**Background**

Shops that turn and face steel and stainless steel on CNC lathes need a throwaway cutting insert for the left-hand trigon holders they already own. Operators change edges at the machine and want to go on cutting without dismantling the holder. We need a trigon turning insert for these holders.

**Goals**

- At least four cutting edges per insert, all usable in the same left-hand holder.
- Cuts 1 to 2.5 mm deep at feeds of 0.15 to 0.25 mm per turn, at 150 m/min in steel, with chips that break.
- Cuts freely in stainless steel, where chips tend to stick.
- Each edge lasts 12 minutes in steel before 0.3 mm of flank wear.
- Leaves a fillet of at most 0.5 mm radius in a turned shoulder.
- Unused edges stay undamaged while another edge cuts.
- A spent edge can be told from a fresh one by eye.

**Constraints**

- Fits ISO 5608 trigon holders, size 08. The pocket takes six equal sides meeting at 80 and 160 degrees in turn, with an inscribed circle of 12.7 ± 0.08 mm. Its walls are square to its floor.
- Each cutting corner stands 4.76 ± 0.13 mm above the flat carbide shim.
- The holder's lever works in a through hole of 5.16 ± 0.08 mm and pulls the insert against two pocket walls.
- The holder tips the insert 6 degrees forward and 6 degrees sideways, and the edge enters the work at 95 degrees.
- Runs dry or under flood emulsion.
- 300,000 a year.
- The maker is a cutting-tool works with grinding, wire erosion, brazing, milling, heat treatment, powder pressing, furnaces, coating and turning. Outside suppliers provide bar, powders, castings and moulded parts.

The designer's answer:

**What the cut does to the insert**

The heaviest cut is 2.5 mm deep at 0.25 mm per turn. At about 2,200 N/mm² for steel, the main force is 2.5 × 0.25 × 2,200 = 1,375 N, so I design for 1,400 N downward on the edge. I allow about 600 N of feed force, which the flanks pass to the pocket walls.

The pocket fixes the outline, the corner height and the hole. I am free to choose the number of edges, the shape of both faces, the material and the process.

**Six edges of one hand**

The pocket walls are square to the floor, so the flanks are square too. The holder's 6-degree tilt gives them clearance behind the edge. An insert with square flanks can be turned over, which gives three noses on each of two faces.

Turning feeds one way, so each nose has a chip groove along one side only. Facing towards the axis cuts on the other side, where the chip runs lengthwise down the groove and meets no back wall to break it. The groove's slope falls away from the turning edge only. Seen from the facing side it rises about 2 degrees, so with the holder's 6 degrees that side works at about −8 degrees and will not cut stainless steel freely. Before the punches are released, each groove needs a wall across it for facing and a slope falling inward from the facing side, proved in cutting tests both ways, as the wall may crowd the turning chip at full depth. The model has neither yet. The underside is the top face rotated about a line through a nose. A rotation keeps the hand, so all six edges fit the same holder.

| Choice | Alternative | Why it loses |
| --- | --- | --- |
| Cutting edges on both faces | One grooved face, flat base | Better seat, but three edges where four are required |
| Square flanks | Flanks with 5 degrees of their own clearance | Over 4.88 mm each flank recedes 0.43 mm, so it leaves the square wall and the insert cannot be turned over |
| One groove per nose | Grooves on both sides of each nose | Seat shrinks from about 42 to 15 mm², and its nearest point lies about 4 mm from the cutting force instead of 2 mm in turning and 3 mm in facing |
| Underside rotated | Underside mirrored | Three edges would be right-hand and useless in this holder |
| Seats proud of the edges | Seats level with the edges | Idle edges would rest on the shim |

**Keeping the idle edges off the shim**

The flat between the grooves is the seat when its face is down. It stands 0.12 mm proud of the cutting edges. I expect sintered heights to stray by up to 0.1 mm, so an idle edge still clears the shim by 0.02 mm, before the grinding error is taken off. That error has no limit yet: it must be held below 0.02 mm, or the seats must stand prouder.

The corner height is measured from an edge to the opposite seat, so it stays at 4.76 mm. Seat to seat is 4.76 + 0.12 = 4.88 mm.

Each face has 138 mm² outside the mouth of the hole. Three grooves take about 32 mm² each, which leaves about 42 mm² of seat. The mean pressure is 1,400 / 42 = 33 N/mm².

The load is not central. The underside is grooved below the working nose as well, so the force falls about 2 mm outside the seat. The tipping moment is 1,400 N × 2 mm = 2.8 N m. In facing, the groove below runs along the cutting side itself, so the force falls about 3 mm outside the seat and the moment is 1,400 N × 3 mm = 4.2 N m. The holder's clamping has to resist both. Its hold-down force isn't known yet and must be worked out against these moments before release; if it falls short, the seat must reach nearer the nose.

**The groove, from the edge inward**

- **Land:** flat, 0.15 mm wide. It gives the edge a 90-degree wedge. With the slope starting at the flank, the wedge would be 76 degrees.
- **Rake band:** 0.95 mm wide, falling at 14 degrees. The holder takes away 6 degrees, which leaves about 8 degrees of positive working rake for turning stainless steel.
- **Step:** 0.05 mm down to the trough.
- **Trough:** a 2.4 mm radius, with its floor 0.48 mm below the seat. Its back wall rises at about 37 degrees where it meets the seat and turns the chip upward into a curl.

The whole groove is 3.17 mm wide. It keeps its full section from behind the nose to the blunt corner, then climbs out on a 6 mm radius. At the other end it opens through the flank beside the nose.

**The nose**

A 0.4 mm nose radius meets the 0.5 mm shoulder limit; the next common size, 0.8 mm, does not. The arc ends 0.14 mm behind the tip. A flat 0.2 mm deep across the nose therefore keeps the whole arc at edge height. Behind it, a 30-degree ramp leads down to the band.

**The hole and the narrow web**

The bore is a plain 5.16 mm cylinder for the lever. Each mouth has a 0.2 mm chamfer that stops on a flat ledge 0.15 mm wide. The ledge gives the pressing punch a blunt inner rim. A chamfer running straight into the bore would need a feather edge on the punch.

The mouth is 5.86 mm across. Between it and the nearest groove, the seat narrows to 0.25 mm. This narrow crest is the price of the groove width; below it the body widens quickly. Whether it can be pressed and ground whole is still open.

**Material and making**

High-speed steel softens at 150 m/min in steel. Ceramic is too brittle for a sharp 0.4 mm nose in sticky stainless steel. Carbide tips brazed to a steel body would mean at least three joints per insert, one at each nose. One body of cemented carbide with about 10% cobalt has the hot hardness; cutting tests must show whether it is tough enough or needs more cobalt.

Grinding the grooves from solid would mean 1.8 million grooves a year. Pressing forms all six in one stroke, which suits 300,000 inserts a year.

| Piece | Material | Process | What the process asks of the shape |
| --- | --- | --- | --- |
| Insert | Tungsten carbide, about 10% cobalt | Pressed and sintered | Straight flanks and bore; no undercut along the press axis; fairly even sections |
| Its two seats | Same body | Ground | Seats stand above everything else on the face |
| Its edges | Same body | Honed to about 0.03 mm radius by tumbling | Access to every edge |
| Its coat | TiAlN under gold TiN | PVD | About 5 microns, within the size tolerances |

The die forms the flanks, a core rod the bore and two punches the faces. With 17% shrinkage, the die's inscribed circle is 12.7 / 0.83 = 15.3 mm. The pressed area is about 209 mm², so 190 MPa needs about 40 kN.

The ground body is 4.88 mm thick at the seats and 3.9 mm between trough floors where they overlap. The thinnest wall from bore to flank is 3.77 mm.

Each seat carries 0.15 mm of grinding stock as one flat pad. With 0.1 mm of scatter, the wheel still removes at least 0.05 mm. The pad walls have 10 degrees of draft to leave the punch. This narrows the web to 0.16 mm on the blank, so the punches and blanks need care there. If the crest crumbles in pressing or grinding trials, the groove must be made narrower.

PVD runs cooler than CVD and gives a thin coat that keeps the honed edge. TiAlN resists heat and wear. The gold TiN on top shows where an edge has been used.

**From powder to pocket**

The only bought items are carbide powder and coating materials. The order is press, sinter, grind both seats, hone, coat. Honing comes before coating so that the coat covers the finished edge.

There is nothing to assemble. The user cleans the pocket, drops the insert over the lever, presses it to the walls and tightens the screw. After three edges, the insert is turned over.

**Check against the brief**

| Target | Verdict |
| --- | --- |
| At least four edges, one hand | Met: six, all left-hand |
| Depth, feed and speed range, with broken chips | Turning: to be tested, with the tipping moment at the heaviest cut. Facing: chip breaking not met; its higher tipping moment to be tested |
| Free cutting in stainless steel | Turning: to be tested; the band works at about +8 degrees, the land at about −6. Facing: not met, at about −8 degrees |
| 12 minutes per edge | To be tested |
| Shoulder fillet at most 0.5 mm | Met: 0.4 mm |
| Idle edges undamaged | Clear of the shim by 0.12 mm, or 0.02 mm at the expected scatter; grinding limit to be set, chipping to be tested |
| Spent edge visible | To be tested on the gold coat |
| Outline and 12.7 ± 0.08 mm circle | Nominal 12.7 mm; sintered spread to be tested |
| Corner height 4.76 ± 0.13 mm | 4.66 to 4.86 mm at the expected 0.1 mm scatter; sintered spread to be tested |
| Hole 5.16 ± 0.08 mm | Nominal 5.16 mm; sintered spread to be tested |
| Holder tilt and entry angle | Met: square flanks gain clearance from the tilt; the 80-degree nose leaves 5 degrees behind it |
| Dry or flood emulsion | To be tested |
| 300,000 a year | Suits pressing; output to be tested |

The flanks stay as sintered, so shrinkage must repeat closely: 0.08 / 12.7 is 0.6% on the circle.

The land is another open point. It works at about −6 degrees, and at 0.15 mm feed the chip is only as thick as the land is wide. Light cuts in stainless steel will therefore feel less of the positive rake. If they don't run freely when tested, the land must be narrowed or sloped before the punches are released.

design.py (build123d, millimetres) builds the pieces and their assembly, and ends with product, the parts list, where each made piece names the folder of its shop programs. Its other words: bodies: what moves as one, the first standing still; order: each copy with the way it comes from, and how far; stands: false if it is held, hung or bolted down; mounted: what a wall, door or bench holds; part_of: the larger machine; yearly: how many are made in a year; spec: the ratings, loads, sizes and flows of such a product.

FILE: design.py
"""Trigon carbide turning insert WNMG 080404, left hand, with three cutting edges on each face."""
from math import cos, radians, sin, tan

from build123d import *


# Flanks and seats to ISO 1832 WNMG 080404, for the pocket of an ISO 5608 holder.
NOSES = 3
INSCRIBED_D = 12.7
THICKNESS = 4.76  # from a cutting corner to the opposite seat
EDGE_DROP = 0.12  # each seat stands proud of its edges, so that the idle ones clear the shim
NOSE_ANGLE = 80
NOSE_R = 0.4
BLUNT_ANGLE = 360 - 360 / NOSES - NOSE_ANGLE
BLUNT_R = 6
FLANK = INSCRIBED_D / 2
SEAT = (THICKNESS + EDGE_DROP) / 2

# Bore to ISO 3364, for the holder's lever or lock pin; each mouth is a chamfer that ends on a ledge.
BORE_D = 5.16
MOUTH_CHAMFER = 0.2
MOUTH_LEDGE = 0.15

# Chip groove, from the cutting edge inward: land, rake band, step, trough.
# The edges are honed to R0.03 and drawn sharp
LAND = 0.15  # strengthens the edge and the rim of the punch
NOSE_LAND = 0.2  # keeps the whole nose radius at the height of the edge
NOSE_RAMP = 30  # from the nose's land down to the band
RAKE = 14
BAND = 0.95
STEP = 0.05
TROUGH_R = 2.4
TROUGH_ARC = 52
RUNOUT_R = 6  # the groove climbs out on this radius, from the blunt corner on

# The sintered blank carries each seat as one flat pad, with steep walls toward the grooves and the bore.
GRIND_STOCK = 0.15  # on each seat, which strays 0.1 in sintering
STOCK_DRAFT = 10
STOCK_WALL = Vector(GRIND_STOCK * tan(radians(STOCK_DRAFT)), GRIND_STOCK)

# The underside is the top turned over about a nose, so all six edges have one hand
FACES = [Rot(0, 0, 0), Rot(180, 0, 0)]


def chip_groove():
    """The room of one groove in the top face, its cutting edge along X and the nose toward -X."""
    blunt_x = FLANK / tan(radians(BLUNT_ANGLE / 2))
    side = blunt_x + FLANK / tan(radians(NOSE_ANGLE / 2))
    to_tip = (FLANK - NOSE_R) / sin(radians(NOSE_ANGLE / 2)) + NOSE_R
    edge_z = SEAT - EDGE_DROP
    fall = BAND * tan(radians(RAKE))
    band_end = Vector(FLANK - LAND - BAND, edge_z - fall)
    step_end = band_end - Vector(STEP, STEP)
    outside = (FLANK + LAND, edge_z)
    with BuildPart() as groove:
        with BuildSketch(Plane.YZ.offset(blunt_x)) as section:
            with BuildLine():
                Polyline(outside, (FLANK - LAND, edge_z), band_end, step_end)
                trough = JernArc(step_end, (-cos(radians(RAKE)), -sin(radians(RAKE))), TROUGH_R, -TROUGH_ARC)
                crest = trough @ 1 + (-STOCK_WALL.X, STOCK_WALL.Y)
                Polyline(trough @ 1, crest, (outside[0], crest.Y), outside)
            make_face()
        extrude(amount=side, dir=(-1, 0, 0))
        floor_z = section.sketch.bounding_box().min.Z
        revolve(section.sketch.face(), Axis((blunt_x, 0, floor_z + RUNOUT_R), (0, -1, 0)), 90)
        # The land and its ramp are left standing across the nose.
        with BuildSketch(Plane.XZ.rotated((0, 0, -NOSE_ANGLE / 2))), Locations((-to_tip, edge_z)):
            Trapezoid(2 * (NOSE_LAND + fall / tan(radians(NOSE_RAMP))), fall, NOSE_RAMP, align=(Align.CENTER, Align.MAX))
        extrude(amount=BAND, both=True, mode=Mode.SUBTRACT)
    return groove.part


def outline():
    """The trigon, with one nose on -X."""
    to_nose = FLANK / sin(radians(NOSE_ANGLE / 2))
    to_blunt = FLANK / sin(radians(BLUNT_ANGLE / 2))
    corners = [Vector(r, 0).rotate(Axis.Z, k * 180 / NOSES) for k, r in enumerate([to_blunt, to_nose] * NOSES)]
    with BuildSketch() as trigon:
        Polygon(*corners, align=None)
        fillet(trigon.vertices().sort_by_distance((0, 0, 0))[-NOSES:], NOSE_R)
        fillet(trigon.vertices().sort_by_distance((0, 0, 0))[:NOSES], BLUNT_R)
    return trigon.sketch


def sintered_blank():
    """The insert about its centre, before its seats are ground."""
    trigon, groove = outline(), chip_groove()
    ledge = Vector(BORE_D / 2 + MOUTH_LEDGE, SEAT - MOUTH_CHAMFER)
    mouth = ledge + (MOUTH_CHAMFER, MOUTH_CHAMFER)
    with BuildPart() as blank:
        extrude(trigon, SEAT + GRIND_STOCK, both=True)
        with Locations(*FACES), PolarLocations(0, NOSES, start_angle=NOSE_ANGLE / 2):
            add(groove, mode=Mode.SUBTRACT)
        Hole(BORE_D / 2)
        with BuildSketch(Plane.XZ):
            Polygon((0, ledge.Y), ledge, mouth, mouth + STOCK_WALL, (0, SEAT + GRIND_STOCK), align=None)
            mirror(about=Plane.XZ)
        revolve(axis=Axis.Z, mode=Mode.SUBTRACT)
    return blank.part


def make_insert():
    """The blank with both seats ground; all else stays as sintered (class M)."""
    blank = sintered_blank()
    with BuildPart() as insert:
        add(blank)
        for face in FACES:
            split(bisect_by=Plane(face).offset(SEAT), keep=Keep.BOTTOM)
    return insert.part


if __name__ == "__main__":
    assembly = Compound(children=[
        Location((0, 0, SEAT), (0, 0, -NOSE_ANGLE / 2)) * make_insert(),  # Insert-1
    ])

product = {
    "name": "Trigon carbide turning insert WNMG 080404, left hand",
    "yearly": 300000,
    # Cemented carbide with about 10% cobalt, and a wear layer of TiAlN under the gold TiN
    "pieces": {"Insert": {"folder": "insert", "material": "tungsten carbide", "finish": "#b88e10 pvd titanium nitride"}},
    "bodies": {"insert": ["Insert-1"]},
    "order": [{"put": ["Insert-1"]}],
    # In use the holder, which is sold apart, clamps it in its pocket against the tipping moment of the cut.
    "part_of": "lathe tool holder",
    "stands": False,
    "mounted": ["Insert-1"],
    "spec": {
        "mates": [["Insert-1", "WNMG 08"]],
        "size": [None, None, 2 * SEAT],
        "grams": 9,
        # A cut in steel, 2.5 deep at 0.25 a turn: the main force at one point, without 600 N of feed force
        "loads": [{"on": "Insert-1", "newtons": 1400, "way": [0, 0, -1],
                   "at": [-FLANK, FLANK - LAND, THICKNESS]}],
    },
}
